We mark sports pitches for clubs and councils with our own crews, and we pay for every repair ourselves. We want a satellite-guided robot that paints the lines by itself, so that one person can look after several grounds a day.

1. Volume is 400 a year. Factory cost should stay under €4,500 each, with no more than €25,000 of tooling for this product.
2. The maker is a sheet and tube fabricator that can give this job two welders.
3. Lines are 50 to 100 mm wide, within 20 mm of the plan, painted at 1 m/s or faster. It travels between pitches at 1.5 m/s or faster.
4. Paint is water-based, in our stackable 10 litre can: base 232 x 192 mm, 12 kg full, DIN 45 or DIN 51 neck. One can must mark at least two football pitches of 700 m of line each. Cans are changed without tools.
5. One charge lasts a five-hour working day, half of it spent marking. The battery is locked in and swapped by hand.
6. It drives through an 850 mm gate, and fits a van space 1,050 mm long and 800 mm high. Two people lift it in, so it weighs at most 40 kg without paint.
7. It climbs a 10 % grass bank with a full can, and turns on the spot without tearing the turf.
8. A palm's blow of 200 N on the emergency stop must not damage it, and no single fault in the stop circuit may keep it driving. It must also stop when its front runs into a person or a goalpost.
9. It works in rain and is hosed down. Our crews change a drive motor, pump or valve at the ground with hand tools, without opening the electronics.

## Design

The machine carries a 12 kg can over soft grass and still has to put paint within 20 mm of a plan. I allow 36 kg for the robot, so it weighs 48 kg full, or 471 N. A 10 % bank takes 47 N and I allow the same again for rolling on grass: 94 N in all. My other load cases are a 3 g jolt, 200 N sideways at the front wheel, and the 200 N blow on the stop.

**Turning on the spot with the nozzle in the right place**

Four driven wheels would climb best, but they scrub the turf when they turn. Two more motor wheels at about 4.7 kg each, less the 2 kg caster, would also bring the robot to 43 kg. A steered front wheel can't easily turn on the spot. I take two driven rear wheels, steered by their difference in speed, and a free caster under the nose.

The nozzle could go at the nose, where it is easy to reach. There, some 560 mm ahead of the axle, one degree of heading error moves the line 10 mm, half of the tolerance. I put it 18 mm ahead of the axle and 86 mm left of centre, where the same degree moves the paint 1.5 mm, nearly all of it along the line. The can takes the right half of the space between the wheels, so its weight presses on the driven tyres. By my mass budget about 30 % of the full robot's weight rests on the caster.

The antenna stands on an arch over the axle, about 690 mm up with a clear sky. One degree of tilt there is 12 mm at the ground, so an RTK receiver alone isn't enough and the computer has an inertial unit.

**Driving torque and where it goes**

With a 200 mm wheel radius the bank needs 94 x 0.2 / 2 = 9.4 N m a wheel. A bought 16 inch hub-motor wheel gives 12 N m rated and 25 N m peak, and 478 degrees a second makes 1.67 m/s. Its planetary gear is 93 teeth to 21, or 4.43:1, with no freewheel, because steering needs torque both ways. A separate motor with a chain would add brackets and a drive to keep clean. The spokes are laced one-cross, so they pull on a lever of about 58 mm round the axle and peak torque changes each spoke's tension by only 25,000 / (28 x 58) = 15 N.

The axle is M12 with 10 mm flats, held in two 5 mm aluminium plates. Each flat is only 6.6 mm wide. At 25 N m the slot edges would see about 340 MPa even with both plates sharing, and this aluminium yields near 190. So a 6 mm arm of 450 HB steel sits on the inner flats and passes the torque to an M5 screw 34 mm away: 740 N. The inner plate's tongue reaches 82 mm above the axle and is welded to the arch.

The caster has 40 mm of trail. 200 N sideways at the ground bends its 15 mm stem with 200 x 218 = 43.6 N m at the collar, 132 MPa in S355. The stem's weld to the fork under that load, and the frame under the 3 g jolt, have still to be worked out before release.

**A frame that two welders can keep up with**

400 a year is nearly two frames a working day. A cast or moulded chassis would use up the tooling money. Steel at the same gauges would take the 7 kg frame to 20 kg, and even at half the thickness to 10 kg. I use 6063 tube with 2 mm walls, 32 mm for the arch and 30 mm for the rails, and 5052 sheet, mostly 3 mm. The laser cuts the windows, and also the tabs, slots and pilot holes by which the sheets and several tubes locate each other. The jig holds the other tubes, and keeps the axle plates in line. Tube is bent soft (T4) and aged to T6 in the welded frame, which is then powder coated.

The can bay is 198 x 242 mm, which leaves 6 and 10 mm round the can. Once its plug is pulled, the can is lifted over the low rear bar and drawn out backward under the arch. The suction lance then stands in a tube beside the bay.

The nose is folded from 2 mm sheet. Its lid has a raised shape that folded sheet would leave with four corners to weld, so it is plastic. An injection mould of that size would take most of the €25,000, so I vacuum form it from 5 mm ASA and trim it on a router. The wheel discs are made the same way. The pillar nearest the stop button stands on the nose's top ring, 23 mm from the rear wall. Two gussets prop the ring there, because much of the 200 N lands there, on a 2 mm sheet softened by welding.

**Line width and paint**

A 50 degree fan nozzle passes 0.3 l/min at 3 bar. At 1.1 m/s, 700 m takes 10.6 minutes and 3.2 litres. Two plates trim the fan and slide from 100 to 50 mm apart. They brush the grass about 30 mm up. For a 100 mm line the tip must be 107 mm above the plates' lower edge. The tool has 80 mm of height travel and the nozzle another 100 mm, which covers that. The slides are bare 304 stainless, because a coating would rub off, and wing nuts clamp them.

A bought 24 V diaphragm pump feeds a tee. A normally open valve returns paint to the can and a normally closed one feeds the nozzle, so switching both starts the line. A 1 bar check valve at the nozzle stops drips. Hoses are 10 mm for suction and return, 8 mm for pressure and 6 mm to the nozzle, in push fittings except where the can's rubber plug grips them.

**Power, stopping and plugs**

While marking, driving takes 47 N x 1.1 m/s / 0.75 = 69 W, the pump 50 W, the valves 12 W and the electronics 9 W. Half of the day at that and half at 9 W averages 74 W, and I budget 80 W. That has the robot standing whenever it isn't marking; travel at 1.5 m/s takes 47 x 1.5 / 0.75 = 94 W more. A 36 V pack of 11.2 Ah would hold 403 Wh, which is 5.0 h when new and nothing in hand for ageing. To last the day when it is down to 80 % of its capacity, the pack needs 80 x 5 / 0.8 = 500 Wh, and the parking brakes will draw on it too. I take a keyed bicycle pack of 17.5 Ah, or 630 Wh. Its fifty 3.5 Ah cells stand in ten rows of five, about 190 x 95 mm, inside a case of 380 x 110 mm. It weighs 3.7 kg and slides in sideways under the deck.

The stop button has two contacts. One switches off the drives' supply, and with it the pump and valves. The other drops relays that short the motor phases. The front carries a pressure-sensitive edge.

Motors, pump, valves and antenna all plug into sealed sockets in the nose's rear wall, so each can be changed with the lid shut. The motor cables are tied along the side walls. The battery link inside the box lies ahead of the main fuse, so it is sleeved and taped down clear of the sheet's cut rim.

After the frame come the caster, the motor wheels and the battery tray. The pump and its cover follow, then the spray tool, which hangs on two studs while its lower screws go in. The nose arrives with its electronics fitted and is screwed to the hoop and the caster plate. Antenna, cables, lid, lance and battery finish the build.

**Against the brief**

1. Cost and tooling: not costed; both sums must be made before release, against the €4,500 and the €25,000. The formed lid, laser-cut sheet and bought motor wheels, battery and pump serve both.
2. Two welders: to be tested on the first frames.
3. Width 50 to 100 mm: met by layout, at the grass tips. Marking at 1.1 m/s and travel at 1.67 m/s: met by rating. The 20 mm accuracy: to be tested.
4. Can: met by size for the base. Its height isn't in the brief: between rear bar and arch it has about 340 mm at the arch's middle and less toward the leg, so we must ask the buyer for it, and lower the bar or raise the arch if the can is too tall. The plug widens from 38 to 48 mm for the two necks, and its fit is to be tested in each. 10 / 3.2 gives three pitches.
5. Five hours: met by sum at the budgeted 80 W, which leaves out most travel between pitches, with 630 / 80 = 7.9 h from a new pack and 630 x 0.8 / 80 = 6.3 h from one that is down to 80 % of its capacity. Over five hours that old pack can give 630 x 0.8 / 5 = 100 W, which leaves 20 W for that travel and the parking brakes named below. Travelling all of the unmarked half would bring the mean to (140 + 103) / 2 = 122 W, or 4.1 h from the old pack, so the buyer has to say how long the robot travels, and the pack must grow if the 20 W don't cover it. The 80 W itself is to be tested on grass.
6. Size: met, at 928 mm long, 744 wide and 719 high with the lance parked. Mass: 36 kg by budget as drawn; with the wider edge and the brakes it is still to be weighed against the 40 kg.
7. Bank: met for torque, 9.4 of 12 N m, or 9.4 x 52 / 48 = 10.2 if the changes below bring the robot to 40 kg; grip on wet grass is to be tested. Turning on the spot: met by layout, turf wear to be tested.
8. Blow on the stop: to be tested. Single fault: two channels by layout, to be tested fault by fault. Stopping on contact: missed in part, because the edge covers 196 mm of the nose, and the side rails, which spread out behind it to the machine's full width, sense nothing. The edge must span that full width, ahead of nose and rails. It replaces the present 22 mm edge, so the van space leaves 122 + 22 = 144 mm of length for it, and a stop from 1.67 m/s within that would take 9.7 m/s², more than the tyres hold on grass, so how hard the robot still pushes, and how soft the edge must be, is to be tested. What carries the edge's ends has to be worked out: at peak torque the wheels push with 2 x 25 / 0.2 = 250 N, which is 93 N m at 372 mm off centre, and the nose's front is 2 mm sheet only 210 mm wide.
9. Rain, hosing and field repair: to be tested.

Standing safely on a bank is missed. Shorted motors slow the robot but don't park it: left on a bank, it creeps. That can hurt someone, so each motor wheel needs a spring-applied brake that bites whenever the stop is pressed, the edge is touched or the power is off, sized for the bank with a full can. At 52 kg that is at least 52 x 9.81 x 0.1 x 0.2 / 2 = 5.1 N m a wheel. Where the brake sits has to be worked out, because only 11 mm lies between the hub's cover and the inner axle plate.

The model that follows still has the short edge and no brakes. Both must change before release, within the 4 kg left below the 40 kg limit.

design.py (build123d, millimetres) builds the pieces and their assembly, and ends with product, the parts list, where each made piece names the folder of its shop programs. Its other words: bodies: what moves as one, the first standing still; joins: how the copies of a body hold; joints: a tree, each at 0 in the pose drawn; stops: copies that meet at the end of a range; couples: gears, screws, belts and cables; rolls: how it runs on the floor; order: each copy with the way it comes from, and how far; show: about six seconds of the product at work; along: threaded on before the wire is fixed; carries: the load of its use; yearly: how many are made in a year; spec: the ratings, loads, sizes and flows of such a product; drives: what moves each axis; tools: tool points with their payload; harnesses: wires and cables with their ends, holds and runs, cut to length. Part 1 of 4:

FILE: design.py
"""Three-wheeled pitch marking robot: x toward the nose, the drive axle over x = 0."""
from math import acos, cos, dist, pi, radians, sin, sqrt, tan

from build123d import *


# ---- Chassis. Rails, floor, hoop and nose slope down to the front: u runs along that slope from the axle, w square to it.
AXLE_Z, SLOPE, WHEEL_Y = 200, 10, 287
TUBE_WALL = 2
ARCH_D, ARCH_R, ARCH_X, ARCH_Y = 32, 64, 18, 216
ARCH_FOOT, ARCH_SHOULDER, ARCH_TOP = 215, 590, 622
RAIL_D, RAIL_R, RAIL_W = 30, 60, 34
GUARD_Y, GUARD_ROOT, GUARD_CORNER = 357, 430, 413
RAIL_KNEE, RAIL_END = (213, 342), (461, 119)  # u, y
COPE_BACK = 7  # a notched tube is sawn this far from its partner's axis
WELD_VENT, RAIL_VENT_BACK = 4, 35  # vents and drains a tube that is welded shut at both ends
HOOP_D, HOOP_R, HOOP_U, HOOP_Y, HOOP_EAVES, HOOP_TOP = 25, 50, 197, 178, 258, 372
STRUT_D, STRUT_ROOT, STRUT_TAIL = 25, 400, 14
BAR_D, BAR_X, BAR_Z, BAR_Y = 20, -90, 254, -211
POST_FOOT, POST_TOP = 135, 250
PILOT_PLAY, PILOT_DEPTH, TAB_L, TAB_PLAY = 0.3, 2.5, 14, 0.2  # tubes stand in holes and sheets in slots for welding
DROPOUT_T, DROPOUT_R, DROPOUT_GAP, DROPOUT_FOLD, DROPOUT_LEG = 5, 6.5, 100, 16.5, 15
OUTER_TONGUE, INNER_TONGUE = 62, 82  # above the axle
AXLE_D, AXLE_FLATS, AXLE_PITCH, AXLE_HALF, AXLE_PLAY = 12, 10, 1.25, 84, 0.3  # e-bike front axle M12 x 1.25
AXLE_SLOT, AXLE_SEAT_R, AXLE_SHOULDER = 20, 11.5, 47.5  # a steel washer lies between each shoulder and its aluminium plate
ARM_T, ARM_SCREW, ARM_PLAY = 6, (24, -24), 0.15  # the torque arm takes the motor's 25 N m off the aluminium slot

# ---- Can bay and pump box. The bay is 198 x 242, for a stackable 10 litre jerrycan of 192 x 232.
WALL_T, WALL_R = 3, 4
FLOOR_W, FLOOR_KINK = -30, -26
BAY_FRONT, SIDE_TOP, SIDE_STEP_X, SIDE_IN, SIDE_OUT = 154, 286, 104, 198, 223
CENTRE_TABS, FRONT_TABS, SIDE_TAB, FLOOR_TABS, DECK_TAB = (32, 135), (-50, -150), 138, (-25, -175), -19  # middles: u, y, u, y, w
FLOOR_DRAINS, DRAIN_L, DRAIN_Y = (-57, 6, 58, 110), 26, -5
WALL_RIVETS = [(113, 448), (113, 368)]  # clear of the tool wall's bend
PARK_D, PARK_FOOT, PARK_TOP = 38, 240, 470
TOOL_WALL_X, TOOL_WALL_Z = 98, (168, 492)
COVER_T, COVER_W, COVER_FRONT, COVER_Y = 2, 312, 143, (0, 180, 163)
COVER_SCREWS = [(22, 482), (166, 482)]  # y, z
DECK_REAR, DECK_FRONT, DECK_Y, DECK_LIP = 168, 358, 262, (212, 277)
TIE_SLOT, TIE_BRIDGE = (3, 7), 6

# ---- Nose
SKIN_T, SKIN_R, TAPER = 2, 2, 10.6
NOSE_REAR, NOSE_FRONT_X, NOSE_TOP, NOSE_HEM_Z, NOSE_RING = 218, 706, 258, 190, 34
EAR_REAR, EAR_TOP, EAR_SCREWS, RIVNUT_D, RIVNUT_HEAD = 188, 216, (66, 202), 7, 1
REAR_WALL_FOOT, TRAY_W, GUSSET_H, GUSSET_Y = 120, 200, 46, 6.5
BRACKET_REAR, BRACKET_HALF, BRACKET_FOOT = 648, 55, 168
BRACKET_SCREWS, BRACKET_RIVETS = [(662, -24), (662, 24)], [(y, z) for y in (-40, 40) for z in (204, 236)]  # x, y; y, z
HEM_HOLES, HEM_HOLE_D = (256, 326), 4
RIVET_W, RIVET_U = 241, (308, 366, 424, 482)
GASKET_T, GASKET_SQUEEZE, PILLAR_H = 4, 1.3, 40
LID_RIM, LID_EDGE_R, LID_DRAFT, LID_REAR, LID_FRONT = 4, 6, 4, 229, 638
LID_T, LID_TOP_T = 4.2, 3.9  # what forming leaves of 5 mm sheet
LID_SCREW_U, LID_SCREW_IN = (261, 428, 595), 22
STOP_AT, LAMP_AT, STUB_AT, PUCK_AT = (307, 0), (365, 0), (272, 104), (266, -104)
STOP_HOLE, LAMP_HOLE, AERIAL_HOLE, BUTTON_HOLE = 22.3, 22.3, 12.3, 16.3  # 22.3: IEC 60947-5-1 panel hole
PANEL_STUD, STOP_DEPTH, STOP_TRAVEL, LAMP_DEPTH, BUTTON_DEPTH = 12, 34, 5, 22, 16
BUTTON_U, BUTTON_W, SOCKET_W = (246, 276), 232, 216
SOCKET_OUT, SOCKET_BACK, SUPPLY_AT, MOTOR_PLUG_LEAD = 11, 12, (275, -152), (0, 24, 23)
EDGE_AT, BREATHER_AT, MOTOR_PLUG_Z = (662, -78), (662, 78), (5, 31)
MOTOR_THREAD, SUPPLY_THREAD, PAINT_THREAD, SMA_D = 20, 25, 12, 6.35  # panel threads of M17, M23 and M8 sockets; SMA 1/4-36
REAR_SOCKETS = {"Motor socket-1": (MOTOR_THREAD, -142), "Motor socket-2": (MOTOR_THREAD, 118), "Pump socket-1": (PAINT_THREAD, 82),
                "Valve socket-1": (PAINT_THREAD, 54), "Valve socket-2": (PAINT_THREAD, 26), "Antenna socket-1": (SMA_D, 148)}  # thread, y
BUMPER_Z, BUMPER_H, BUMPER_OUT, BUMPER_L = 166, 26, 22, 196
EDGE_BOSS = (12, 6)  # diameter and length of the safety edge's cable outlet; its M8 plug passes the same hole

# ---- Battery, a 36 V 17.5 Ah keyed bicycle pack
PACK_U, PACK_WIDE, PACK_HIGH, PACK_Y, PACK_PLAY = 275, 110, 76, (-135, 245), 1
RACK_T, RACK_Y, RACK_FLANGE, RACK_DRAINS, RACK_FLARE = 2, 198, 20, (-80, 0, 80, 160), (30, 10)
BLADE_X, BLADE_Z, BLADE_T, BLADE_L, LEAD_BOSS_D = (-15, 15), (33, 43), 1.5, 12, 20
GUIDE_PIN_X, GUIDE_PIN_D, GUIDE_PIN_L, GUIDE_PIN_PLAY = 36, 10, 24, 0.2
GUIDE_PIN_DROP = 10  # below the blades, so that a pack that is upside down stops short of them
CONTACT_SEAL, CONTACT_SEAL_T, CONTACT_SQUEEZE = (54, 28, 6), 3, 1  # length, height and width of the foam ring
LOCK_Y, LOCK_D, LOCK_L, KEY_SLOT, BOLT_D, BOLT_L, BOLT_THROW = 170, 19, 40, 14, 8, 30, 6
RACK_SCREWS = [(346, -189), (346, 189), (204, -130), (204, 130)]

# ---- Wheels, tyre 47-305
TYRE_R, TYRE_HALF, KNOB_H, KNOBS = 196, 23.5, 4, 48
BEAD_R, RIM_R, RIM_IN, RIM_HALF = 152.5, 159.5, 138, 14
SPOKES, SPOKE_D, SPOKE_R = 28, 2, 77.5
SPOKE_CROSS, SPOKE_NECK = 1, 3.5  # laced one-cross: leading and trailing spokes carry the motor's torque as tension
NIPPLE_R, NIPPLE_D, NIPPLE_L = 143.5, 4.4, 14  # the nipples seat inside the rim
SHELL_R, SHELL_BORE, SHELL_HALF, FLANGE_R, FLANGE_Z = 73, 65, 27, 81.5, (20, 23)
DISC_R, DISC_T, DISC_RISE, DISC_HOLE, DISC_LAND = 146, 2, 29, 48, 6
HUB_SCREWS, HUB_SCREW_R, HUB_COVER_T = 6, 69, 4
MODULE, SUN, PLANET, PLANETS, BACKLASH, GEAR_Z = 1.25, 21, 36, 3, 0.16, (8, 19)
MAGNETS, HALL_R, HALL_Z = 20, 54.5, -22
RING = SUN + 2 * PLANET
ORBIT = MODULE * (SUN + PLANET) / 2
B6001, B6002, B6902, B608 = (12, 28, 8), (15, 32, 9), (15, 28, 7), (8, 22, 7)  # bore, outside, width

# ---- Caster
SWIVEL_X, TRAIL, CASTER_R, CASTER_HALF, CASTER_HUB = 560, 40, 100, 24, 56
FORK_T, CROWN_T, FORK_X, FORK_GAP, FORK_TOP = 4, 6, (-30, 26), 68, 212
COLLAR_D, COLLAR_H, HEAD_D, HEAD_H, HEAD_FLANGE, HEAD_FLANGE_T, HEAD_PCD = 20, 6, 42, 46, 78, 10, 64
HEAD_NECK, HEAD_GROOVE, CASTER_PLATE_T, CASTER_PLATE_R = (38, 7), (36.8, 3), 6, 8  # neck and groove: diameter, length
HEAD_SEAT, STEM_SEAT = 31.98, 14.98  # 6002 bearings: outer rings pressed in, inner rings slid on and clamped
SPIGOT_D, STEM_M, STEM_PITCH, STEM_THREAD, STEM_RELIEF, STEM_WASHER = 14, 12, 1.75, 19, (9.4, 3), (13, 20, 2)
SPACER_BORE, SPACER_FLANGE, SPACER_SPIGOT = 8.2, (16, 5.8), (11.97, 28.05)  # diameter, length: the spigots meet in the hub, and leave 0.3 in the fork
HEAD_THROAT, HEAD_RELIEF = 21, (28, 1)  # the throat keeps the stem spacer on the axis
STEM_SPACER = (15.5, COLLAR_D, HEAD_H - 2 * B6002[2])

# ---- Spray tool
TOOL_T, TOOL_R, TOOL_Y, TOOL_HALF, TOOL_BACK, TOOL_Z = 2, 2, 80, 72, 86, (184, 505)
TOOL_FIXING_Y, TOOL_SCREW_Z, TOOL_HANGER_Z = (22, 141), 205, 424
CROSS_X, CROSS_Z, TIE_AT = (-114, -90), 246, (17, 430)
CHEEK_TIE = (8, 356)  # x, z: holds the spray valve's cable off the slides
CARRIAGE_T, CARRIAGE_R, SLIDE_T, SLIDE_R, SLOT_W, STUD_D = 4, 5, 3, 4, 6.4, 6
NOZZLE_X, NOZZLE_Y, CARRIAGE_Z, HOLDER_Z = ARCH_X, 86, 120, 178
TOOL_TRAVEL, NOZZLE_TRAVEL, LINE_WIDE, LINE_NARROW = 80, 100, 100, 50
TOOL_STUDS, HOLDER_STUD_Z, GUIDE_PLAY = ((36, 200), (-36, 404)), (250, 340), 0.2  # guide, clamp (y from the nozzle, z)
PLATE_STUD_X, PLATE_STUD_OUT, TONGUE_X, TONGUE_STUDS, PLATE_TAB = 43, 13, 24, (12, 82), 16
PLATE_L, PLATE_H, FAN_OPENING = 180, 70, (32, 64)
SPRAY_VALVE, RETURN_VALVE = (-47, 68, 251), (7, 130, 318)
VALVE_HALF, VALVE_PORT, VALVE_SCREWS = 11, 36, 9
PUMP_AT, PUMP_PORT, PUMP_LEAD, PUMP_FEET = (152, 88, 405), 56, (33, 0, -130), (80, 70, -80)  # feet: across, along, drop
PUMP_FOOT_H, NOZZLE_BODY_H, NOZZLE_NECK = 9, 36, (20, 11)  # neck: thread, length
PORT_RING, PORT_GROOVE = (13, 1.5), (17, 1.15)  # O-ring: bore, cord; its groove: diameter, depth
NOZZLE_BORE = 0.6
SPRAY_BUSH, RETURN_BUSH, COAX_BUSH, BUSH_D = (29, 452), (132, 454), (172, 430), 20  # y, z

# ---- Suction set and antenna
HOSE_D, FEED_D, NOZZLE_HOSE_D, LANCE_WALL = 10, 8, 6, 1
PLUG_AT, PLUG_D, PLUG_H, PLUG_PITCH, VENT_X, VENT_D = (118, -222, 559), (38, 48), 28, 13, 14, 5  # the plug suits DIN 45 and DIN 51 necks
LANCE_TOP, FILTER_AWAY, FILTER_TURN, FILTER_PORT = 679, 111, -4.5, 32
MESH_Z, FILTER_OUTLET = (6, 37), 9
MAST_D, MAST_SHOULDER, MAST_TOP, ANTENNA_D = 19.8, 644, 660, 150
TNC_AT = (0, 32, 7)
UNC_D, UNC_PITCH, UNC_L, UNC_RELIEF = 15.875, 2.309, 34, (12.5, 4)  # 5/8-11 UNC survey stud
UNC_DEPTH, JAM_NUT = 22, (23.8, 9.5)  # flats, height: it locks the antenna with its socket toward the coax

# ---- Electronics on the tray (u, y)
BOARD_AT, BOARD_SIZE, BOARD_T, BOARD_LIFT, BOARD_HOLE_D = (385, 0), (160, 130), 1.6, 8, 3.2
BOARD_HOLES = [(x, y) for x in (-75, 0, 75) for y in (-60, 60)] + [(-30, 0), (64, 0)]
MOTOR_HEADER, HEADER_PEG, FUSE_AT = (-58, 44), (6.025, 10.87), (5, -33.25)  # Mega-Fit 2 x 3 headers and the ATO fuse holder stand on pegs
DRIVE_AT, DRIVE_SIZE = (372, 108), (70, 46, 24)
COMPUTER_AT, COMPUTER_SIZE = (530, 0), (62, 92, 26)
RECEIVER_AT, RECEIVER_SIZE = (618, -20), (50, 44, 16)
MODULE_EAR, MODULE_FOOT = 5, 2

# ---- Standard parts
BUTTON_HEADS = {3: (5.7, 1.65, 2), 4: (7.6, 2.2, 2.5), 5: (9.5, 2.75, 3), 6: (10.5, 3.3, 4)}  # across, high, key
NUTS = {5: (8, 4.7, 1.5), 6: (10, 5.2, 1.8), 8: (13, 6.8, 2.4), 12: (18, 10.8, 3.6)}  # flats, high, nylon collar
WASHERS = {6: (6.4, 12, 1.6), 12: (13, 24, 2.5)}
CLINCH = {3: (4.2, 6.3, 1.5), 5: (6.4, 8.7, 2), 6: (8.7, 11, 4)}  # shank, body, high
PANEL_PLAY, RIVET_HOLE, SEAL_H = 0.3, 4.2, 2.5
GRIP = 0.08
CLEAR = {3: 3.4, 4: 4.5, 5: 5.5, 6: 6.6, 8: 8.4}

X, Y, Z = Vector(1, 0, 0), Vector(0, 1, 0), Vector(0, 0, 1)
TILT = Pos(0, 0, AXLE_Z) * Rot(0, SLOPE, 0)
SIN, COS = sin(radians(SLOPE)), cos(radians(SLOPE))
U, W = Vector(COS, 0, -SIN), Vector(SIN, 0, COS)
SIDES = RIGHT, LEFT = -1, 1
UP = (Align.CENTER, Align.CENTER, Align.MIN)
CUT = Mode.SUBTRACT


# ---------------------------------------------------------------- places and features that many pieces share
def sloped(u, y, w):
    return Z * AXLE_Z + U * u + Y * y + W * w


def side_view(u, w):
    """x, z of a point of the sloping frame."""
    return sloped(u, 0, w).X, sloped(u, 0, w).Z


def u_at(x, w):
    return (x - w * SIN) / COS


def z_at(x, w):
    return AXLE_Z + (w - x * SIN) / COS


def at(point, way=Z, across=None):
    """A place with its z along way and its x along across."""
    return Location(Plane(Vector(point), x_dir=across, z_dir=way))


def local(place, way):
    """A direction of the product in the axes of a piece at that place."""
    return Plane(place).to_local_coords(place.position + way)


def nose_half(u, inset=0.0):
    """Half the width of the nose, whose sides lie on the rivet nuts of the hoop."""
    return HOOP_Y + (HOOP_D / 2 + RIVNUT_HEAD + SKIN_T - inset) / cos(radians(TAPER)) - (u - HOOP_U) * tan(radians(TAPER))


def nose_out(side):
    return U * sin(radians(TAPER)) + Y * side * cos(radians(TAPER))


def nose_plan(rear, front, inset):
    return [(rear, -nose_half(rear, inset)), (rear, nose_half(rear, inset)), (front, nose_half(front, inset)), (front, -nose_half(front, inset))]


def outline(points, r=0.0, plane=Plane.XY):
    """A polygon with corners of radius r; a third number gives a corner a radius of its own."""
    with BuildSketch(plane, mode=Mode.PRIVATE) as s:
        Polygon(*[p[:2] for p in points], align=None)
        for p in points:
            if radius := p[2] if len(p) > 2 else r:
                fillet(s.vertices().sort_by_distance((*p[:2], 0))[0], radius)
    return s.sketch


def rounds(points, d, plane=Plane.XY):
    with BuildSketch(plane, mode=Mode.PRIVATE) as s:
        with Locations(*points):
            Circle(d / 2)
    return s.sketch


def slots(ends, width, plane=Plane.XY):
    with BuildSketch(plane, mode=Mode.PRIVATE) as s:
        for a, b in ends:
            SlotCenterPoint((Vector(a) + Vector(b)) / 2, b, width)
    return s.sketch


def tie_slots(point, next_point, plane=Plane.XY):
    """Two slots with a bridge between them for a cable tie."""
    run = (Vector(next_point) - Vector(point)).normalized()
    across, half = run.cross(Z) * (TIE_BRIDGE + TIE_SLOT[0]) / 2, run * (TIE_SLOT[1] - TIE_SLOT[0]) / 2
    return slots([(Vector(point) + across * s - half, Vector(point) + across * s + half) for s in SIDES], TIE_SLOT[0], plane)


def tab(middle, edge, out):
    """Corners (along, across) of a locating tab that stands out from an edge."""
    a, b, tip = middle - TAB_L / 2, middle + TAB_L / 2, edge + out * WALL_T
    return [(a, edge), (a, tip, 1), (b, tip, 1), (b, edge)]


def swapped(corners):
    return [(c[1], c[0], *c[2:]) for c in corners]


def tab_slot(middle, face):
    """Corners (along, across) of the slot for a tab whose sheet lies from face upward."""
    half, low, high = (TAB_L + TAB_PLAY) / 2, face - TAB_PLAY / 2, face + WALL_T + TAB_PLAY / 2
    return [(middle - half, low), (middle + half, low), (middle + half, high), (middle - half, high)]


def plate(points, t, r=0.0, plane=Plane.XY):
    extrude(outline(points, r, plane), t, dir=plane.z_dir)


def pierce(sketch, t):
    extrude(sketch, t, both=True, mode=CUT)


def fold(plane, a, b, angle, t, r):
    """A bend on the sheet's edge a to b (the sheet lies to its right). Gives the plane of the flange: x along the bend, y away from it."""
    start, end = plane.from_local_coords(a), plane.from_local_coords(b)
    edge = Plane(start, x_dir=end - start, z_dir=plane.z_dir)
    centre, length = t + r if angle > 0 else -r, dist(a, b)
    section = outline([(0, 0), (length, 0), (length, t), (0, t)], plane=Plane(start, x_dir=edge.x_dir, z_dir=-edge.y_dir))
    revolve(section, Axis(edge.from_local_coords((0, 0, centre)), edge.x_dir * (1 if angle > 0 else -1)), abs(angle))
    return Plane(edge.location * Pos(0, 0, centre) * Rot(angle, 0, 0) * Pos(0, 0, -centre))


def flange(plane, a, b, angle, t, r, leg, corner=3.0):
    face = fold(plane, a, b, angle, t, r)
    plate([(0, 0), (dist(a, b), 0), (dist(a, b), leg, corner), (0, leg, corner)], t, plane=face)
    return face


def seen(plane, point):
    """A point of the piece as a sketch on that plane sees it."""
    p = plane.to_local_coords(Vector(point))
    return p.X, p.Y


def turned(profile, place=Location(), mode=Mode.ADD):
    """Revolves corners (radius, height) about the z of place."""
    axis = Plane(place)
    revolve(outline(profile, plane=Plane(axis.origin, x_dir=axis.x_dir, z_dir=-axis.y_dir)), Axis(axis.origin, axis.z_dir), mode=mode)


def rod(start, way, d, length, mode=Mode.ADD):
    extrude(rounds([(0, 0)], d, Plane(Vector(start), z_dir=way)), length, dir=way, mode=mode)


def hexagon(flats, z0, z1, place=Location(), mode=Mode.ADD):
    r, plane = flats / sqrt(3), Plane(place).offset(z0)
    extrude(outline([(r * cos(k * pi / 3), r * sin(k * pi / 3)) for k in range(6)], plane=plane), z1 - z0, dir=plane.z_dir, mode=mode)


def block(x, y, z, r=0.0, mode=Mode.ADD):
    extrude(outline([(x[0], y[0]), (x[1], y[0]), (x[1], y[1]), (x[0], y[1])], r, Plane.XY.offset(z[0])), z[1] - z[0], dir=Z, mode=mode)


def circled(r, count, start=0.0):
    return [(r * cos(radians(start + k * 360 / count)), r * sin(radians(start + k * 360 / count))) for k in range(count)]


def tube(corners, d, r=0.0, notches=(), holes=()):
    """Tube bent through corners. notches: (point, axis, diameter) of the tubes that it meets; holes: (mouth, way in, diameter, depth)."""
    with BuildPart() as p:
        with BuildLine() as path:
            FilletPolyline(*corners, radius=r) if r else Line(*corners)
        with BuildSketch(Plane(at(corners[0], Vector(corners[1]) - Vector(corners[0])) * Rot(0, 0, 90))):
            Circle(d / 2)
            Circle(d / 2 - TUBE_WALL, mode=CUT)
        sweep(path=path.wire())
        for point, axis, size in notches:
            rod(Vector(point) - axis * 2 * d, axis, size, 4 * d, CUT)
        for hole in holes:
            rod(*hole, CUT)
    return p.part


def toward(a, b, length):
    return Vector(a) + (Vector(b) - Vector(a)).normalized() * length


# ---------------------------------------------------------------- tube frame
DECK_W = RAIL_W - RAIL_D / 2
ARCH_LINE = [(0, -ARCH_Y, ARCH_FOOT), (0, -ARCH_Y, ARCH_SHOULDER), (0, 0, ARCH_TOP), (0, ARCH_Y, ARCH_SHOULDER), (0, ARCH_Y, ARCH_FOOT)]
ARCH_HOLES = [(Z * (ARCH_TOP + ARCH_D / 2), -Z, MAST_D + 0.2, ARCH_D + 10)]
GUARD_LINE = [toward((0, ARCH_Y, GUARD_ROOT), (0, GUARD_Y, GUARD_CORNER), COPE_BACK + 2), (0, GUARD_Y, GUARD_CORNER), (0, GUARD_Y, ARCH_FOOT)]
GUARD_NOTCHES = [((0, ARCH_Y, GUARD_ROOT), Z, ARCH_D)]
HOOP_LINE = [(0, -HOOP_Y, DECK_W - PILOT_DEPTH), (0, -HOOP_Y, HOOP_EAVES), (0, 0, HOOP_TOP), (0, HOOP_Y, HOOP_EAVES), (0, HOOP_Y, DECK_W - PILOT_DEPTH)]
HOOP_HOLES = [(Vector(0, s * HOOP_Y, w) + out * HOOP_D / 2, -out, RIVNUT_D, 8)
              for s in SIDES for out in [Vector(sin(radians(TAPER)), s * cos(radians(TAPER)), 0)] for w in EAR_SCREWS]
STRUT_HEAD = Vector(ARCH_X, -ARCH_Y, STRUT_ROOT)
STRUT_RUN = Vector(BAR_X, BAR_Y, BAR_Z) - STRUT_HEAD
STRUT_WAY = STRUT_RUN.normalized()
STRUT_PLACE, BAR_PLACE = at(STRUT_HEAD, STRUT_WAY, Z.cross(STRUT_WAY)), at((BAR_X, BAR_Y, BAR_Z), Y, X)
STRUT_LINE = [(0, 0, COPE_BACK + 5), (0, 0, round(STRUT_RUN.length) + STRUT_TAIL)]
STRUT_NOTCHES = [(local(STRUT_PLACE, Z) * -STRUT_D, local(STRUT_PLACE, Z), ARCH_D)]
BAR_LINE = [(0, 0, COPE_BACK + 1), (0, 0, -BAR_Y)]
BAR_NOTCHES = [((0, 0, 0), local(BAR_PLACE, STRUT_WAY), STRUT_D)]
POST_LINE = [(0, 0, 0), (0, 0, POST_TOP + PILOT_DEPTH - POST_FOOT)]
PARK_LINE = [(0, 0, 0), (0, 0, PARK_TOP - PARK_FOOT)]
POST_X = sloped(RAIL_END[0], 0, RAIL_W).X


def rail_line(side):
    """The corners of a side rail in the sloping frame, its notches for the guard and the post, and the vent under its low end."""
    rear, knee, front = [(u, side * y, 0) for u, y in ((u_at(ARCH_X, RAIL_W), GUARD_Y), RAIL_KNEE, RAIL_END)]
    plumb = Vector(-SIN, 0, COS)
    vent = (toward(front, knee, RAIL_VENT_BACK) - Z * RAIL_D / 2, Z, WELD_VENT, 8)
    return [toward(rear, knee, COPE_BACK), knee, toward(front, knee, COPE_BACK)], [(rear, plumb, RAIL_D), (front, plumb, RAIL_D)], [vent]


def make_arch():
    return tube(ARCH_LINE, ARCH_D, ARCH_R, holes=ARCH_HOLES)


def make_wheel_guard():
    return tube(GUARD_LINE, RAIL_D, RAIL_R, GUARD_NOTCHES)


def make_side_rail(side):
    corners, notches, holes = rail_line(side)
    return tube(corners, RAIL_D, RAIL_R, notches, holes)


def make_hoop():
    """Its feet stay open under the deck, to vent it in welding and drain it"""
    return tube(HOOP_LINE, HOOP_D, HOOP_R, holes=HOOP_HOLES)


def make_strut():
    return tube(STRUT_LINE, STRUT_D, notches=STRUT_NOTCHES)


def make_rear_bar():
    return tube(BAR_LINE, BAR_D, notches=BAR_NOTCHES)


def make_caster_post():
    return tube(POST_LINE, RAIL_D)


def make_parking_tube():
    return tube(PARK_LINE, PARK_D)


def make_parking_foot():
    with BuildPart() as p:
        Cylinder(PARK_D / 2 - 0.5, WALL_T, align=UP)
        pierce(rounds([(10, 0)], 6), WALL_T)  # drain
    return p.part


MAST_SHANK = MAST_SHOULDER - ARCH_TOP + ARCH_D / 2 + 6


def make_antenna_mast():
    r, stud, neck = MAST_D / 2, UNC_D / 2, UNC_RELIEF[0] / 2
    with BuildPart() as p:
        turned([(0, -MAST_SHANK), (r - 1, -MAST_SHANK), (r, 1 - MAST_SHANK), (r, -0.5), (r - 0.5, 0),
                (neck, 0), (neck, UNC_RELIEF[1]), (stud, UNC_RELIEF[1]), (stud, UNC_L - 1.5), (stud - 1.5, UNC_L), (0, UNC_L)])
    return p.part


def axle_plate(rear, top, front):
    """A plate with a tongue for the frame's tube and a slot, flared at its mouth, for the axle's flats."""
    slot = (AXLE_FLATS + AXLE_PLAY) / 2
    plate([*rear, (12, top, 3), (23, top, 3), *front, (slot, -AXLE_SLOT), (-slot, -AXLE_SLOT), (-9, -26, 3), (-18, -22, 3)], DROPOUT_T)
    pierce(outline([(-slot, -AXLE_SLOT), (slot, -AXLE_SLOT), (slot, AXLE_D / 2, 2), (-slot, AXLE_D / 2, 2)]), DROPOUT_T)


def make_dropout(side):
    """Outer axle plate with a sloping flange that shields the nut."""
    a, b = [((s - DROPOUT_FOLD) / sqrt(2), (s + DROPOUT_FOLD) / sqrt(2)) for s in (-28, 25)]
    with BuildPart() as p:
        axle_plate([a, b, (12, 26)], OUTER_TONGUE, [(23, 18, 3), (50, 13, 4), (58, -36, 8), (36, -50, 20), (13, -52, 4)])
        flange(Plane.XY, a, b, -side * 90, DROPOUT_T, DROPOUT_R, DROPOUT_LEG)
    return p.part


def make_inner_dropout(tapped=True):
    """Its tapered tongue leads the torque arm's moment into the arch, and is welded along both sides."""
    with BuildPart() as p:
        axle_plate([(-18, 10, 8)], INNER_TONGUE, [(23, 30, 20), (36, 10, 6), (38, -44, 6), (13, -44, 4)])
        if tapped:
            pierce(rounds([ARM_SCREW], 5), DROPOUT_T)
    return p.part


def make_torque_arm():
    with BuildPart() as p:
        with BuildSketch():
            SlotCenterPoint(Vector(ARM_SCREW) / 2, ARM_SCREW, 15)
            Circle(AXLE_SEAT_R)
            fillet(vertices().filter_by(lambda v: abs(Vector(v).length - AXLE_SEAT_R) < 0.01 and abs(v.Y) > 0.01), 6)
            with BuildSketch(mode=CUT):
                Circle((AXLE_D + 2 * ARM_PLAY) / 2)
                Rectangle(AXLE_FLATS + ARM_PLAY, 20, mode=Mode.INTERSECT)
        extrude(amount=ARM_T)
        pierce(rounds([ARM_SCREW], CLEAR[5]), ARM_T)
    return p.part


# ---------------------------------------------------------------- can bay and pump box
FLOOR_Z = sloped(FLOOR_KINK, 0, FLOOR_W).Z
BAY_END, WAIST = BAY_FRONT + 2 * WALL_T, SIDE_IN + WALL_T + 5
INNER_PLATE_Y = WHEEL_Y - DROPOUT_GAP / 2 - DROPOUT_T
PARK_AT = (SIDE_STEP_X + PARK_D / 2, -SIDE_IN - WALL_T - PARK_D / 2)
DUCT_TIE, SIDE_TIE, LEFT_TIE = (-135, 85), (84, 196), (148, 120)  # y, w; x, z; u, w
STRIP_W, STRIP_L = 15, 70  # where the motor cables round the side walls


def arch_front(y):
    """x at which a sheet meets the front of the arch's leg."""
    return ARCH_X + sqrt((ARCH_D / 2) ** 2 - (y - ARCH_Y) ** 2)


def make_bay_floor():
    wide, step = -INNER_PLATE_Y, u_at(SIDE_STEP_X, FLOOR_W) + 5
    level = sloped(FLOOR_KINK, 0, FLOOR_W).X - BAR_X - WALL_T / 2 - WALL_R - (WALL_R + WALL_T) * SIN
    with BuildPart() as p:
        plate([(FLOOR_KINK, wide), (FLOOR_KINK, WALL_T), (DECK_REAR, WALL_T), *[c for y in FLOOR_TABS for c in swapped(tab(y, DECK_REAR, 1))[::-1]],
               (DECK_REAR, -WAIST), (step, -WAIST, 3), (step, wide, 3), (20, wide), (20, -198, 4), (-12, -198, 4), (-12, wide)], WALL_T)
        rear = fold(Plane.XY, (FLOOR_KINK, wide), (FLOOR_KINK, WALL_T), -SLOPE, WALL_T, WALL_R)
        a, b = (BAR_Y + 19 - wide, level), (-1 - wide, level)
        plate([(0, 0), (0, 14), a, (WALL_T - wide, level), (WALL_T - wide, 0)], WALL_T, plane=rear)
        flange(rear, a, b, 90, WALL_T, WALL_R, BAR_Z - BAR_D / 2 - FLOOR_Z - WALL_R - 0.2)
        through = Plane((FLOOR_KINK, 0, WALL_T / 2), z_dir=Z.rotate(Axis.Y, -SLOPE / 2), x_dir=X.rotate(Axis.Y, -SLOPE / 2))
        for window in ([(-66, -92), (-27, -36), (23, -90)], [(-66, -110), (-27, -166), (23, -110)]):
            pierce(outline([(u - FLOOR_KINK, y) for u, y in window], 6, through), 12)
        for window in ([(-12, -26), (34, -26), (34, -76)], [(53, -26), (125, -26), (53, -78)], [(62, -92), (136, -40), (136, -92)],
                       [(-12, -176), (34, -176), (34, -126)], [(53, -170), (118, -170), (53, -124)], [(62, -110), (136, -162), (136, -110)]):
            pierce(outline(window, 6), WALL_T)
        for u in FLOOR_DRAINS:
            face = Plane.XY if u > FLOOR_KINK else rear
            pierce(slots([[seen(face, (u + s * DRAIN_L / 2, DRAIN_Y, 0)) for s in SIDES]], 4, face), WALL_T)
        for slot in (*[tab_slot(u, 0) for u in CENTRE_TABS], *[swapped(tab_slot(y, BAY_FRONT)) for y in FRONT_TABS], tab_slot(SIDE_TAB, -SIDE_IN - WALL_T)):
            pierce(outline(slot), WALL_T)
    return p.part


def make_centre_wall():
    """The bay's lattice wall in x, z; folded along a row of slots into the bay's front wall."""
    edge = BAY_FRONT - WALL_R
    webs = [(282, 232), (202, 166), (136, 100), (70, 46), (26, FLOOR_W)]
    hook = [(76, 479), (76, 487, 3), (85, 487, 2), (85, 483), (82, 483), (82, 478, 2)]
    tabs = [(*side_view(*c[:2]), *c[2:]) for u in CENTRE_TABS for c in tab(u, FLOOR_W, -1)]
    with BuildPart() as p:
        plate([(BAR_X - 8, FLOOR_Z + 0.2), (BAR_X - 14, BAR_Z - 6, 12), (46, 434), *hook, (119, 470), (166, 456), side_view(edge, webs[0][0]),
               side_view(edge, FLOOR_W), *tabs[::-1], side_view(FLOOR_KINK - 1.2, FLOOR_W)], WALL_T)
        for window in ([(-16, 301), (51, 394), (74, 394), (74, 313)], [(-63, 195), (-59, 244), (-35, 276), (74, 290), (74, 177), (-22, 194)],
                       [(120, 420), (179, 425), (161, 345), (120, 376)], [(120, 351), (155, 323), (120, 317)],
                       [(120, 295), (153, 299), (143, 244), (127, 223, 20), (132, 191), (120, 188)]):
            pierce(outline(window, 3), WALL_T)
        pierce(slots([((123, 445), (126, 445))], 7), WALL_T)
        pierce(slots([((99, 451), (105, 450))], 3), WALL_T)
        pierce(rounds(WALL_RIVETS, RIVET_HOLE), WALL_T)
        pierce(rounds([(BAR_X, BAR_Z - (BAR_D - WELD_VENT) / 2 + TUBE_WALL + 0.5)], WELD_VENT), WALL_T)  # the rear bar's vent
        for top, foot in webs:
            front = fold(Plane.XY, side_view(edge, top), side_view(edge, foot), 90, WALL_T, WALL_R)
        on_front = lambda points: [(webs[-1][0] - w, -y - WALL_R, *r) for y, w, *r in points]
        plate(on_front([(-WALL_R, FLOOR_W), (-WALL_R, webs[0][0]), (-SIDE_IN, SIDE_TOP - 1), (-SIDE_IN, FLOOR_W),
                        *[c for y in FRONT_TABS[::-1] for c in tab(y, FLOOR_W, -1)]]), WALL_T, plane=front)
        for window in ([(-30, 176), (-30, 104), (-96, 104)], [(-48, 194), (-176, 104), (-176, 194)],
                       [(-30, 66), (-30, -6), (-130, -6)], [(-60, 66), (-176, 66), (-176, -6)]):
            pierce(outline(on_front(window), 5, front), WALL_T)
        pierce(tie_slots(*on_front([DUCT_TIE, (DUCT_TIE[0], SOCKET_W)]), front), WALL_T)
    return p.part


def make_side_wall(side):
    """From the arch to the deck, in x, z; it steps inward where the parking tube stands. The motor cable drops into the gap between it and the hoop."""
    rear, step, turn = arch_front(SIDE_OUT), SIDE_STEP_X - WALL_T - WALL_R, side * 90
    top, foot = z_at(step, SIDE_TOP), z_at(SIDE_STEP_X - WALL_T, FLOOR_W) + 0.8
    depth, high = SIDE_OUT - SIDE_IN - WALL_T - 2 * WALL_R, top - foot
    with BuildPart() as p:
        plate([(rear, z_at(rear, FLOOR_W)), (rear, 420), (rear + 4, 426), (rear + 4, 452), (rear, 458), (rear, z_at(rear, SIDE_TOP + 4)), (step, top),
               (step, foot)], WALL_T)
        pierce(tie_slots(SIDE_TIE, (0, SIDE_TIE[1])), WALL_T)
        jog = flange(Plane.XY, (step, top), (step, foot), turn, WALL_T, WALL_R, depth, 0)
        front = fold(jog, (0, depth), (high, depth), -turn, WALL_T, WALL_R)
        on_front = lambda points: [(*seen(front, (*side_view(u, w), 0)), *r) for u, w, *r in points]
        floor_tab = tab(SIDE_TAB, FLOOR_W, -1)[::-1] if side == RIGHT else []
        plate([(0, 0), *on_front([(BAY_END, SIDE_TOP, 3), (BAY_END, FLOOR_W + 22), (DECK_REAR, FLOOR_W + 22), *swapped(tab(DECK_TAB, DECK_REAR, 1))[::-1],
                                  (DECK_REAR, FLOOR_W), *floor_tab, (122, FLOOR_W)]), (high, 0)], WALL_T, plane=front)
        pierce(outline(on_front([(109, 255), (136, 256), (134, 177), (123, 177)]), 3, front), WALL_T)
        if side == LEFT:
            pierce(tie_slots(*on_front([LEFT_TIE, (LEFT_TIE[0], SOCKET_W)]), front), WALL_T)
    return p.part


def make_bay_gusset():
    """In x, z: from the arch to the right wall's step, so that the can slides past the step."""
    rear, front = arch_front(SIDE_IN + WALL_T), SIDE_STEP_X + WALL_R - sqrt((WALL_R + WALL_T) ** 2 - WALL_R ** 2)
    with BuildPart() as p:
        plate([(rear, 390), (rear, 413), (83, 480, 3), (front, 476), (front, 390)], WALL_T)
    return p.part


PUMP_STUDS = [(PUMP_AT[1] + a * PUMP_FEET[0] / 2, PUMP_AT[2] + PUMP_FEET[2] + b * PUMP_FEET[1] / 2) for a in SIDES for b in SIDES]
FEED_Y = SPRAY_VALVE[1] - VALVE_PORT
BUSHES = [(FEED_Y, RETURN_VALVE[2]), SPRAY_BUSH, RETURN_BUSH]
TOOL_SCREWS, TOOL_HANGERS = [[(y, z) for y in TOOL_FIXING_Y] for z in (TOOL_SCREW_Z, TOOL_HANGER_Z)]


def make_tool_wall():
    """Upright cross wall in y, z: the spray tool hangs on two studs behind it, and the pump in front."""
    near, far, (foot, top) = 2 * WALL_T + WALL_R, SIDE_OUT - WALL_R, TOOL_WALL_Z
    with BuildPart() as p:
        plate([(near, foot), (near, top), (COVER_Y[1], top, 3), (far, z_at(TOOL_WALL_X, SIDE_TOP)), (far, foot)], WALL_T)
        lap = flange(Plane.XY, (near, foot), (near, top), 90, WALL_T, WALL_R, 15)
        pierce(rounds([seen(lap, (0, z, x - TOOL_WALL_X)) for x, z in WALL_RIVETS], RIVET_HOLE, lap), WALL_T)
        pierce(rounds(TOOL_SCREWS, CLINCH[5][0]), WALL_T)
        pierce(rounds(COVER_SCREWS, CLEAR[5]), WALL_T)
        pierce(rounds(PUMP_STUDS + TOOL_HANGERS, 5), WALL_T)
        pierce(rounds([*BUSHES, COAX_BUSH], BUSH_D), WALL_T)
    return p.part


def make_pump_cover():
    near, rear_far, front_far = COVER_Y
    rear = u_at(TOOL_WALL_X + WALL_T + COVER_T + SKIN_R, COVER_W - COVER_T - SKIN_R)
    front = COVER_FRONT - COVER_T - SKIN_R
    with BuildPart() as p:
        plate([(rear, near), (rear, rear_far), (front, front_far), (front, near)], COVER_T)
        flange(Plane.XY, (front, front_far), (front, near), -90, COVER_T, SKIN_R, 13)
        back = flange(Plane.XY, (rear, near + 12), (rear, rear_far), -90 - SLOPE, COVER_T, SKIN_R, 21)
        place = Plane(TILT * Pos(0, 0, COVER_W - COVER_T))
        pierce(rounds([seen(back, place.to_local_coords(Vector(TOOL_WALL_X, y, z))) for y, z in COVER_SCREWS], CLINCH[5][0], back), COVER_T)
    return p.part


def make_deck():
    """Welded under the rails: the hoop stands in it, floor and side walls are tabbed into its rear flange, and the battery rack hangs from it."""
    rear, edge, (lip_rear, lip_front) = DECK_REAR + WALL_T + WALL_R, DECK_Y - WALL_T - WALL_R, DECK_LIP
    half = [(rear, WAIST), (lip_rear, WAIST, 5), (lip_rear, edge), (312, edge), (DECK_FRONT, 214)]
    with BuildPart() as p:
        plate(half + [(c[0], -c[1], *c[2:]) for c in half[::-1]], WALL_T)
        back = flange(Plane.XY, (rear, -WAIST), (rear, WAIST), -90, WALL_T, WALL_R, DECK_W - FLOOR_W - WALL_R + 6)
        flange(Plane.XY, (lip_rear, edge), (lip_front, edge), 90, WALL_T, WALL_R, 20)
        flange(Plane.XY, (lip_front, -edge), (lip_rear, -edge), 90, WALL_T, WALL_R, 20)
        for slot in (*[tab_slot(y, FLOOR_W - WALL_T) for y in FLOOR_TABS], *[swapped(tab_slot(DECK_TAB, y)) for y in (-SIDE_IN - WALL_T, SIDE_IN)]):
            pierce(outline([seen(back, (0, y, w - DECK_W + WALL_T)) for y, w in slot], plane=back), WALL_T)
        pierce(rounds([(HOOP_U, s * HOOP_Y) for s in SIDES], HOOP_D + PILOT_PLAY), WALL_T)
        pierce(rounds(RACK_SCREWS, CLEAR[5]), WALL_T)
        pierce(rounds([SUPPLY_AT], 32), WALL_T)  # the battery lead's M23 plug passes
    return p.part


# ---------------------------------------------------------------- battery
PACK_W = DECK_W - WALL_T - PACK_PLAY - PACK_HIGH
SOCKET_SCREWS, SOCKET_TOP = [(s * 35, SUPPLY_AT[1]) for s in SIDES], PACK_HIGH + 10
PACK_END = at((0, PACK_Y[0], sum(BLADE_Z) / 2), Y, X)  # where pack and contact block meet


def make_battery_rack():
    """A channel with a flared mouth, and drains along its low side."""
    half, high, (flare, lip) = PACK_WIDE / 2 + PACK_PLAY - SKIN_R, PACK_HIGH + PACK_PLAY - RACK_T - 2 * SKIN_R, RACK_FLARE
    key, low, top_edge = RACK_T + PACK_HIGH / 2, RACK_T + SKIN_R + 4, RACK_T + SKIN_R + high - 4
    with BuildPart() as p:
        block((-half, half), (-RACK_Y, RACK_Y), (0, RACK_T))
        flange(Plane.XY, (4 - half, RACK_Y), (half - 4, RACK_Y), -flare, RACK_T, SKIN_R, lip)
        pierce(rounds(SOCKET_SCREWS, CLEAR[4]), RACK_T)
        pierce(rounds([(half - 10, y) for y in RACK_DRAINS], 6), RACK_T)
        for s in SIDES:
            wall = flange(Plane.XY, (s * half, s * RACK_Y), (s * half, -s * RACK_Y), 90, RACK_T, SKIN_R, high, 0)
            top = flange(wall, (0, high), (2 * RACK_Y, high), -90, RACK_T, SKIN_R, RACK_FLANGE)
            for ends in [(low, key - KEY_SLOT / 2 - 2), (key + KEY_SLOT / 2 + 2, top_edge)] if s > 0 else [(top_edge, low)]:
                flange(wall, *[seen(wall, (0, RACK_Y, z)) for z in ends], -flare, RACK_T, SKIN_R, lip)
            pierce(rounds([seen(top, (u - PACK_U, y, 0)) for u, y in RACK_SCREWS if (u - PACK_U) * s > 0], CLINCH[5][0], top), RACK_T)
            lock, mouth = [seen(wall, (0, y, key)) for y in (LOCK_Y, RACK_Y + KEY_SLOT)]
            pierce(slots([(lock, mouth)], KEY_SLOT, wall) if s > 0 else rounds([lock], CLEAR[BOLT_D], wall), RACK_T)
    return p.part


def make_battery():
    half, (near, far) = PACK_WIDE / 2, PACK_Y
    with BuildPart() as p:
        with BuildSketch(Plane.XZ.offset(-near)):
            RectangleRounded(PACK_WIDE, PACK_HIGH, 12, align=(Align.CENTER, Align.MIN))
        extrude(amount=near - far)
        block((-38, 38), (far - 34, far - 12), (0, PACK_HIGH), 8, CUT)  # carrying handle
        rod((half, LOCK_Y, PACK_HIGH / 2), -X, LOCK_D, LOCK_L, CUT)
        rod((-half, LOCK_Y, PACK_HIGH / 2), X, BOLT_D + 0.2, BOLT_L, CUT)
        for x in BLADE_X:
            block((x - BLADE_T / 2, x + BLADE_T / 2), (near, near + BLADE_L + 2), (BLADE_Z[0] - 1, BLADE_Z[1] + 1), mode=CUT)
            extrude(outline([(x - 2, near), (x + 2, near), (x, near + 4)], plane=Plane.XY.offset(BLADE_Z[0] - 1)), BLADE_Z[1] - BLADE_Z[0] + 2, dir=Z,
                    mode=CUT)  # the sprung contact's flared mouth
        r = (GUIDE_PIN_D + GUIDE_PIN_PLAY) / 2
        for s in SIDES:
            turned([(0, 0), (r + 1, 0), (r, 1), (r, GUIDE_PIN_L + 1), (0, GUIDE_PIN_L + 1)], PACK_END * Pos(s * GUIDE_PIN_X, GUIDE_PIN_DROP, 0), CUT)
    return p.part


def make_battery_key():
    """The key in its barrel, which lies flush in the pack: on, locked, released."""
    with BuildPart() as p:
        rod((0, 0, 0), -Z, LOCK_D - 0.2, LOCK_L)
        plate([(-4, 0), (4, 0), (4, 10), (12, 14, 3), (12, 30, 6), (-12, 30, 6), (-12, 14, 3), (-4, 10)], 4, plane=Plane.XZ.offset(-2))
    return p.part


def make_lock_bolt():
    with BuildPart() as p:
        Cylinder(BOLT_D / 2, BOLT_L, align=UP)
        chamfer(p.edges().sort_by(Axis.Z)[0], 1)
    return p.part

def seal_ring(plane):
    long, high, wide = CONTACT_SEAL
    with BuildSketch(plane, mode=Mode.PRIVATE) as s:
        RectangleRounded(long, high, wide + 2)
        RectangleRounded(long - 2 * wide, high - 2 * wide, 2, mode=CUT)
    return s.sketch


def make_contact_seal():
    with BuildPart() as p:
        extrude(seal_ring(Plane.XY), CONTACT_SEAL_T)
    return p.part


def make_battery_socket():
    """Two tapered pins centre and carry the pack before the blades meet it; a foam ring closes round the blades."""
    y, slot, r = SUPPLY_AT[1], (BLADE_T - GRIP) / 2, GUIDE_PIN_D / 2
    with BuildPart() as p:
        block((-48, 48), (2 * y - PACK_Y[0], PACK_Y[0]), (0, PACK_HIGH - 4), 4)
        rod((0, y, SOCKET_TOP), -Z, LEAD_BOSS_D, 14)
        for x in BLADE_X:
            block((x - slot, x + slot), (PACK_Y[0] - BLADE_L, PACK_Y[0]), BLADE_Z, mode=CUT)
        for s in SIDES:
            turned([(0, 0), (r, 0), (r, GUIDE_PIN_L - 6), (r - 2, GUIDE_PIN_L), (0, GUIDE_PIN_L)], PACK_END * Pos(s * GUIDE_PIN_X, GUIDE_PIN_DROP, 0))
        extrude(seal_ring(Plane(PACK_END)), CONTACT_SQUEEZE - CONTACT_SEAL_T, mode=CUT)
        extrude(rounds(SOCKET_SCREWS, 4), 10, mode=CUT)
    return p.part


def make_battery_contact():
    with BuildPart() as p:
        block((-BLADE_T / 2, BLADE_T / 2), (-BLADE_L, BLADE_L), BLADE_Z)
        chamfer(p.edges().filter_by(Axis.Z).group_by(Axis.Y)[-1], 0.5)
    return p.part


# ---------------------------------------------------------------- nose
NOSE_FRONT = u_at(NOSE_FRONT_X, NOSE_TOP)
LID_SCREWS = [(u, s * nose_half(u, LID_SCREW_IN)) for s in SIDES for u in LID_SCREW_U] + [(NOSE_REAR + LID_SCREW_IN + 3, 0)]
LID_FOOT = NOSE_TOP + GASKET_T - GASKET_SQUEEZE
LID_TOP = NOSE_TOP + PILLAR_H + LID_TOP_T
EAR_POINTS = [(sloped(HOOP_U, s * HOOP_Y, w) + nose_out(s) * HOOP_D / 2, nose_out(s)) for s in SIDES for w in EAR_SCREWS]


def make_nose_housing():
    """Top ring and sides in one blank, in the sloping frame; z = 0 is the ring's underside."""
    back, base = SKIN_T + SKIN_R, NOSE_TOP - SKIN_T
    hem = lambda u: (u, (NOSE_HEM_Z - AXLE_Z + u * SIN) / COS)
    chin = (NOSE_FRONT_X - SKIN_T) * COS - (NOSE_HEM_Z - AXLE_Z) * SIN
    first, last = NOSE_REAR, u_at(NOSE_FRONT_X - SKIN_T, base) - 1
    with BuildPart() as p:
        plate(nose_plan(NOSE_REAR, NOSE_FRONT, back), SKIN_T)
        pierce(outline(nose_plan(NOSE_REAR + NOSE_RING, NOSE_FRONT - NOSE_RING, NOSE_RING), 10), SKIN_T)
        pierce(rounds(LID_SCREWS, CLINCH[5][0]), SKIN_T)
        for s in SIDES:
            a, b = [(u, s * nose_half(u, back)) for u in (first, last)][::s]
            wall = fold(Plane.XY, a, b, -90, SKIN_T, SKIN_R)
            on_wall = lambda u, w: seen(wall, (u, s * nose_half(u), w - base))
            start, end = [(0, 0), (dist(a, b), 0)][::s]
            ear_top, ear_foot = on_wall(EAR_REAR, EAR_TOP), on_wall(*hem(EAR_REAR))
            plate([start, end, on_wall(*hem(chin)), ear_foot, ear_top, (start[0], ear_top[1], 3)], SKIN_T, plane=wall)
            skirt = flange(wall, *[on_wall(*hem(u)) for u in (240, chin - 6)][::s], 45, SKIN_T, SKIN_R, 11)
            pierce(rounds([(seen(skirt, (u, s * nose_half(u), hem(u)[1] - base))[0], 6.2) for u in HEM_HOLES], HEM_HOLE_D, skirt), SKIN_T)
            flange(wall, *[ear_top, ear_foot][::s], -30, SKIN_T, SKIN_R, 12)
            pierce(rounds([seen(wall, (HOOP_U, s * HOOP_Y, w - base)) for w in EAR_SCREWS], CLEAR[5] + 0.5, wall), SKIN_T)
            pierce(rounds([on_wall(u, RIVET_W) for u in RIVET_U], RIVET_HOLE, wall), SKIN_T)
            if s == LEFT:
                pierce(rounds([on_wall(u, BUTTON_W) for u in BUTTON_U], BUTTON_HOLE, wall), SKIN_T)
    return p.part


def make_nose_back():
    """In y, w: the wall at which motors, pump, valves and antenna are plugged in."""
    half, top = nose_half(NOSE_REAR + SKIN_T, SKIN_T), NOSE_TOP - SKIN_T
    with BuildPart() as p:
        block((-half, half), (REAR_WALL_FOOT, top), (0, SKIN_T), SKIN_R + 0.5)
        for d, y in REAR_SOCKETS.values():
            pierce(rounds([(y, SOCKET_W)], d + PANEL_PLAY), SKIN_T)
    return p.part


def make_nose_gusset():
    """A pair props the ring under the rear pillar, which takes a blow on the stop button."""
    long = NOSE_RING - SKIN_T
    with BuildPart() as p:
        plate([(4, 0), (long, 0), (long, -6, 3), (6, -GUSSET_H, 3), (0, -GUSSET_H), (0, -4)], SKIN_T)
    return p.part


def make_nose_front():
    top = z_at(NOSE_FRONT_X, NOSE_TOP - SKIN_T)
    half = lambda z: nose_half(NOSE_FRONT_X * COS - (z - AXLE_Z) * SIN)
    with BuildPart() as p:
        plate([(-half(BUMPER_Z), BUMPER_Z, 3), (half(BUMPER_Z), BUMPER_Z, 3), (half(top), top), (-half(top), top)], SKIN_T)
        pierce(rounds(BRACKET_RIVETS, RIVET_HOLE), SKIN_T)
        pierce(rounds([(EDGE_AT[1], BUMPER_Z + BUMPER_H / 2)], EDGE_BOSS[0] + PANEL_PLAY), SKIN_T)
    return p.part


BRACKET_Z = POST_TOP + CASTER_PLATE_T


def make_nose_bracket():
    """Backs the nose's front down to the safety edge, and is screwed to the caster plate."""
    front = NOSE_FRONT_X - SKIN_T - WALL_T - WALL_R
    with BuildPart() as p:
        plate([(BRACKET_REAR, -BRACKET_HALF, 8), (front, -BRACKET_HALF), (front, BRACKET_HALF), (BRACKET_REAR, BRACKET_HALF, 8)], WALL_T)
        leg = flange(Plane.XY, (front, BRACKET_HALF), (front, -BRACKET_HALF), -90, WALL_T, WALL_R, BRACKET_Z - WALL_R - BRACKET_FOOT, 8)
        pierce(rounds(BRACKET_SCREWS, CLINCH[6][0]), WALL_T)
        pierce(rounds([seen(leg, (0, y, z - BRACKET_Z)) for y, z in BRACKET_RIVETS], RIVET_HOLE, leg), WALL_T)
    return p.part


def make_bumper():
    """A safety edge: a touch closes the contact strips in its hollow, which are left out."""
    half = BUMPER_H / 2
    with BuildPart() as p:
        plate([(0, -half), (BUMPER_OUT, -half, 12), (BUMPER_OUT, half, 12), (0, half)], BUMPER_L)
        extrude(outline([(4, 4 - half), (BUMPER_OUT - 4, 4 - half, 8), (BUMPER_OUT - 4, half - 4, 8), (4, half - 4)], plane=Plane.XY.offset(3)), BUMPER_L - 6,
                dir=Z, mode=CUT)
        rod((0, 0, BUMPER_L / 2 - EDGE_AT[1]), -X, *EDGE_BOSS)
    return p.part


def module_ears(size):
    """The two screw holes of a cased module, on opposite corners."""
    return [(s * (size[0] / 2 - 8), s * (size[1] / 2 + MODULE_EAR)) for s in SIDES]


MODULES = [((DRIVE_AT[0], s * DRIVE_AT[1]), DRIVE_SIZE) for s in SIDES] + [(COMPUTER_AT, COMPUTER_SIZE), (RECEIVER_AT, RECEIVER_SIZE)]
MODULE_SCREWS = [(u + a, y + b) for (u, y), size in MODULES for a, b in module_ears(size)]
BOARD_SCREWS = [(BOARD_AT[0] + a, BOARD_AT[1] + b) for a, b in BOARD_HOLES]


def make_electronics_tray():
    """The floor of the electronics box, riveted to the nose's sides."""
    back, base = SKIN_T + SKIN_R, TRAY_W - SKIN_T
    rear, front = NOSE_REAR + SKIN_T + back + 0.3, u_at(NOSE_FRONT_X - SKIN_T - back - 0.3, TRAY_W - back)
    rear_right, rear_left, front_left, front_right = plan = nose_plan(rear, front, SKIN_T + back)
    with BuildPart() as p:
        plate(plan, SKIN_T)
        flange(Plane.XY, (rear, rear_right[1] + 3), (rear, rear_left[1] - 3), -90, SKIN_T, SKIN_R, 10)
        flange(Plane.XY, (front, front_left[1] - 3), (front, front_right[1] + 3), SLOPE - 90, SKIN_T, SKIN_R, 10)
        for s in SIDES:
            a, b = [(u, s * nose_half(u, SKIN_T + back)) for u in (rear + 3, front - 3)][::s]
            wall = flange(Plane.XY, a, b, 90, SKIN_T, SKIN_R, 10)
            holes = [seen(wall, (u, s * nose_half(u), RIVET_W - base)) for u in RIVET_U]
            (x0, y), (x1, _) = min(holes), max(holes)
            plate([(x0 - 10, 10), (x1 + 10, 10), (x1 + 10, y + 9, 4), (x0 - 10, y + 9, 4)], SKIN_T, plane=wall)
            pierce(rounds(holes, RIVET_HOLE, wall), SKIN_T)
        pierce(rounds(MODULE_SCREWS + BOARD_SCREWS, CLINCH[3][0]), SKIN_T)
        pierce(rounds([SUPPLY_AT], SUPPLY_THREAD + PANEL_PLAY), SKIN_T)
        pierce(rounds([EDGE_AT, BREATHER_AT], PAINT_THREAD + PANEL_PLAY), SKIN_T)
    return p.part


def make_tray_seal():
    """The bead of sealant that closes the tray's seams and corners all round."""
    rear, wide, tray = NOSE_REAR + SKIN_T, 8, make_electronics_tray()
    fronts = {z: u_at(NOSE_FRONT_X - SKIN_T, TRAY_W - SKIN_T + z) for z in (-1.5, SKIN_T + 1)}
    with BuildPart() as p:
        loft([outline(nose_plan(rear, front, SKIN_T), plane=Plane.XY.offset(z)) for z, front in fronts.items()], ruled=True)
        pierce(outline(nose_plan(rear + wide - 2, min(fronts.values()) - wide + 2, SKIN_T + wide - 2), wide + 4), 2 * SKIN_T)
        add(tray, mode=CUT)
    return p.part


def make_breather():
    """A membrane vent, screwed in from inside like the sockets; the membrane is left out."""
    with BuildPart() as p:
        rod(Z * -SKIN_T, Z, PAINT_THREAD, SKIN_T + 8)
        hexagon(PAINT_THREAD + 3, -SKIN_T - 6, -SKIN_T)
    return p.part


LID_PLAN, GASKET_OUTSIDE, GASKET_INSIDE = [[(*corner, r) for corner in nose_plan(NOSE_REAR + inset, NOSE_FRONT - inset, inset)]
                                           for inset, r in ((0, 8), (1, 9), (13, 4))]


def make_lid_gasket():
    with BuildPart() as p:
        plate(GASKET_OUTSIDE, GASKET_T)
        pierce(outline(GASKET_INSIDE), GASKET_T)
    return p.part


def lid_crown(wall=0, top=0):
    """The lid's raised part, less a wall: with its own thickness this is the forming tool."""
    foot, head = LID_RIM + wall, LID_RIM + LID_DRAFT + wall
    with BuildPart(mode=Mode.PRIVATE) as p:
        loft([outline(nose_plan(NOSE_REAR + foot, NOSE_FRONT - foot - 0.2 * wall, foot)),
              outline(nose_plan(LID_REAR + wall * 0.85, LID_FRONT - wall * 0.5, head - wall * 0.1),
                      plane=Plane.XY.offset(LID_TOP - LID_FOOT - top))], ruled=True)
        fillet(p.edges().filter_by(lambda e: e.center().Z > 1), LID_EDGE_R - wall)
    return p.part


LID_HOLES = [(STOP_AT, STOP_HOLE), (LAMP_AT, LAMP_HOLE), (STUB_AT, AERIAL_HOLE), (PUCK_AT, AERIAL_HOLE)]


def make_lid():
    with BuildPart() as p:
        plate(LID_PLAN, LID_T)
        add(lid_crown())
        add(lid_crown(LID_T, LID_TOP_T), mode=CUT)
        pierce(rounds(LID_SCREWS, CLEAR[6]), LID_TOP - LID_FOOT)
        for place, d in LID_HOLES:
            pierce(rounds([place], d), LID_TOP - LID_FOOT)
    return p.part


def make_lid_pillar():
    with BuildPart() as p:
        hexagon(10, 0, PILLAR_H)
        rod((0, 0, 0), -Z, 5, 8)
        rod(Z * PILLAR_H, -Z, 5, 12, CUT)
    return p.part


def make_sealing_washer():
    with BuildPart() as p:
        turned([(2.65, 0), (11, 0), (11, 1.2), (6, SEAL_H), (2.65, SEAL_H)])
    return p.part


def make_stop_button():
    with BuildPart() as p:
        turned([(0, -STOP_DEPTH), (9.5, -STOP_DEPTH), (9.5, -PANEL_STUD), (11, -PANEL_STUD), (11, 0), (14, 0), (14, 2), (12, 4), (12, 7), (6, 7),
                (6, -10), (0, -10)])
    return p.part
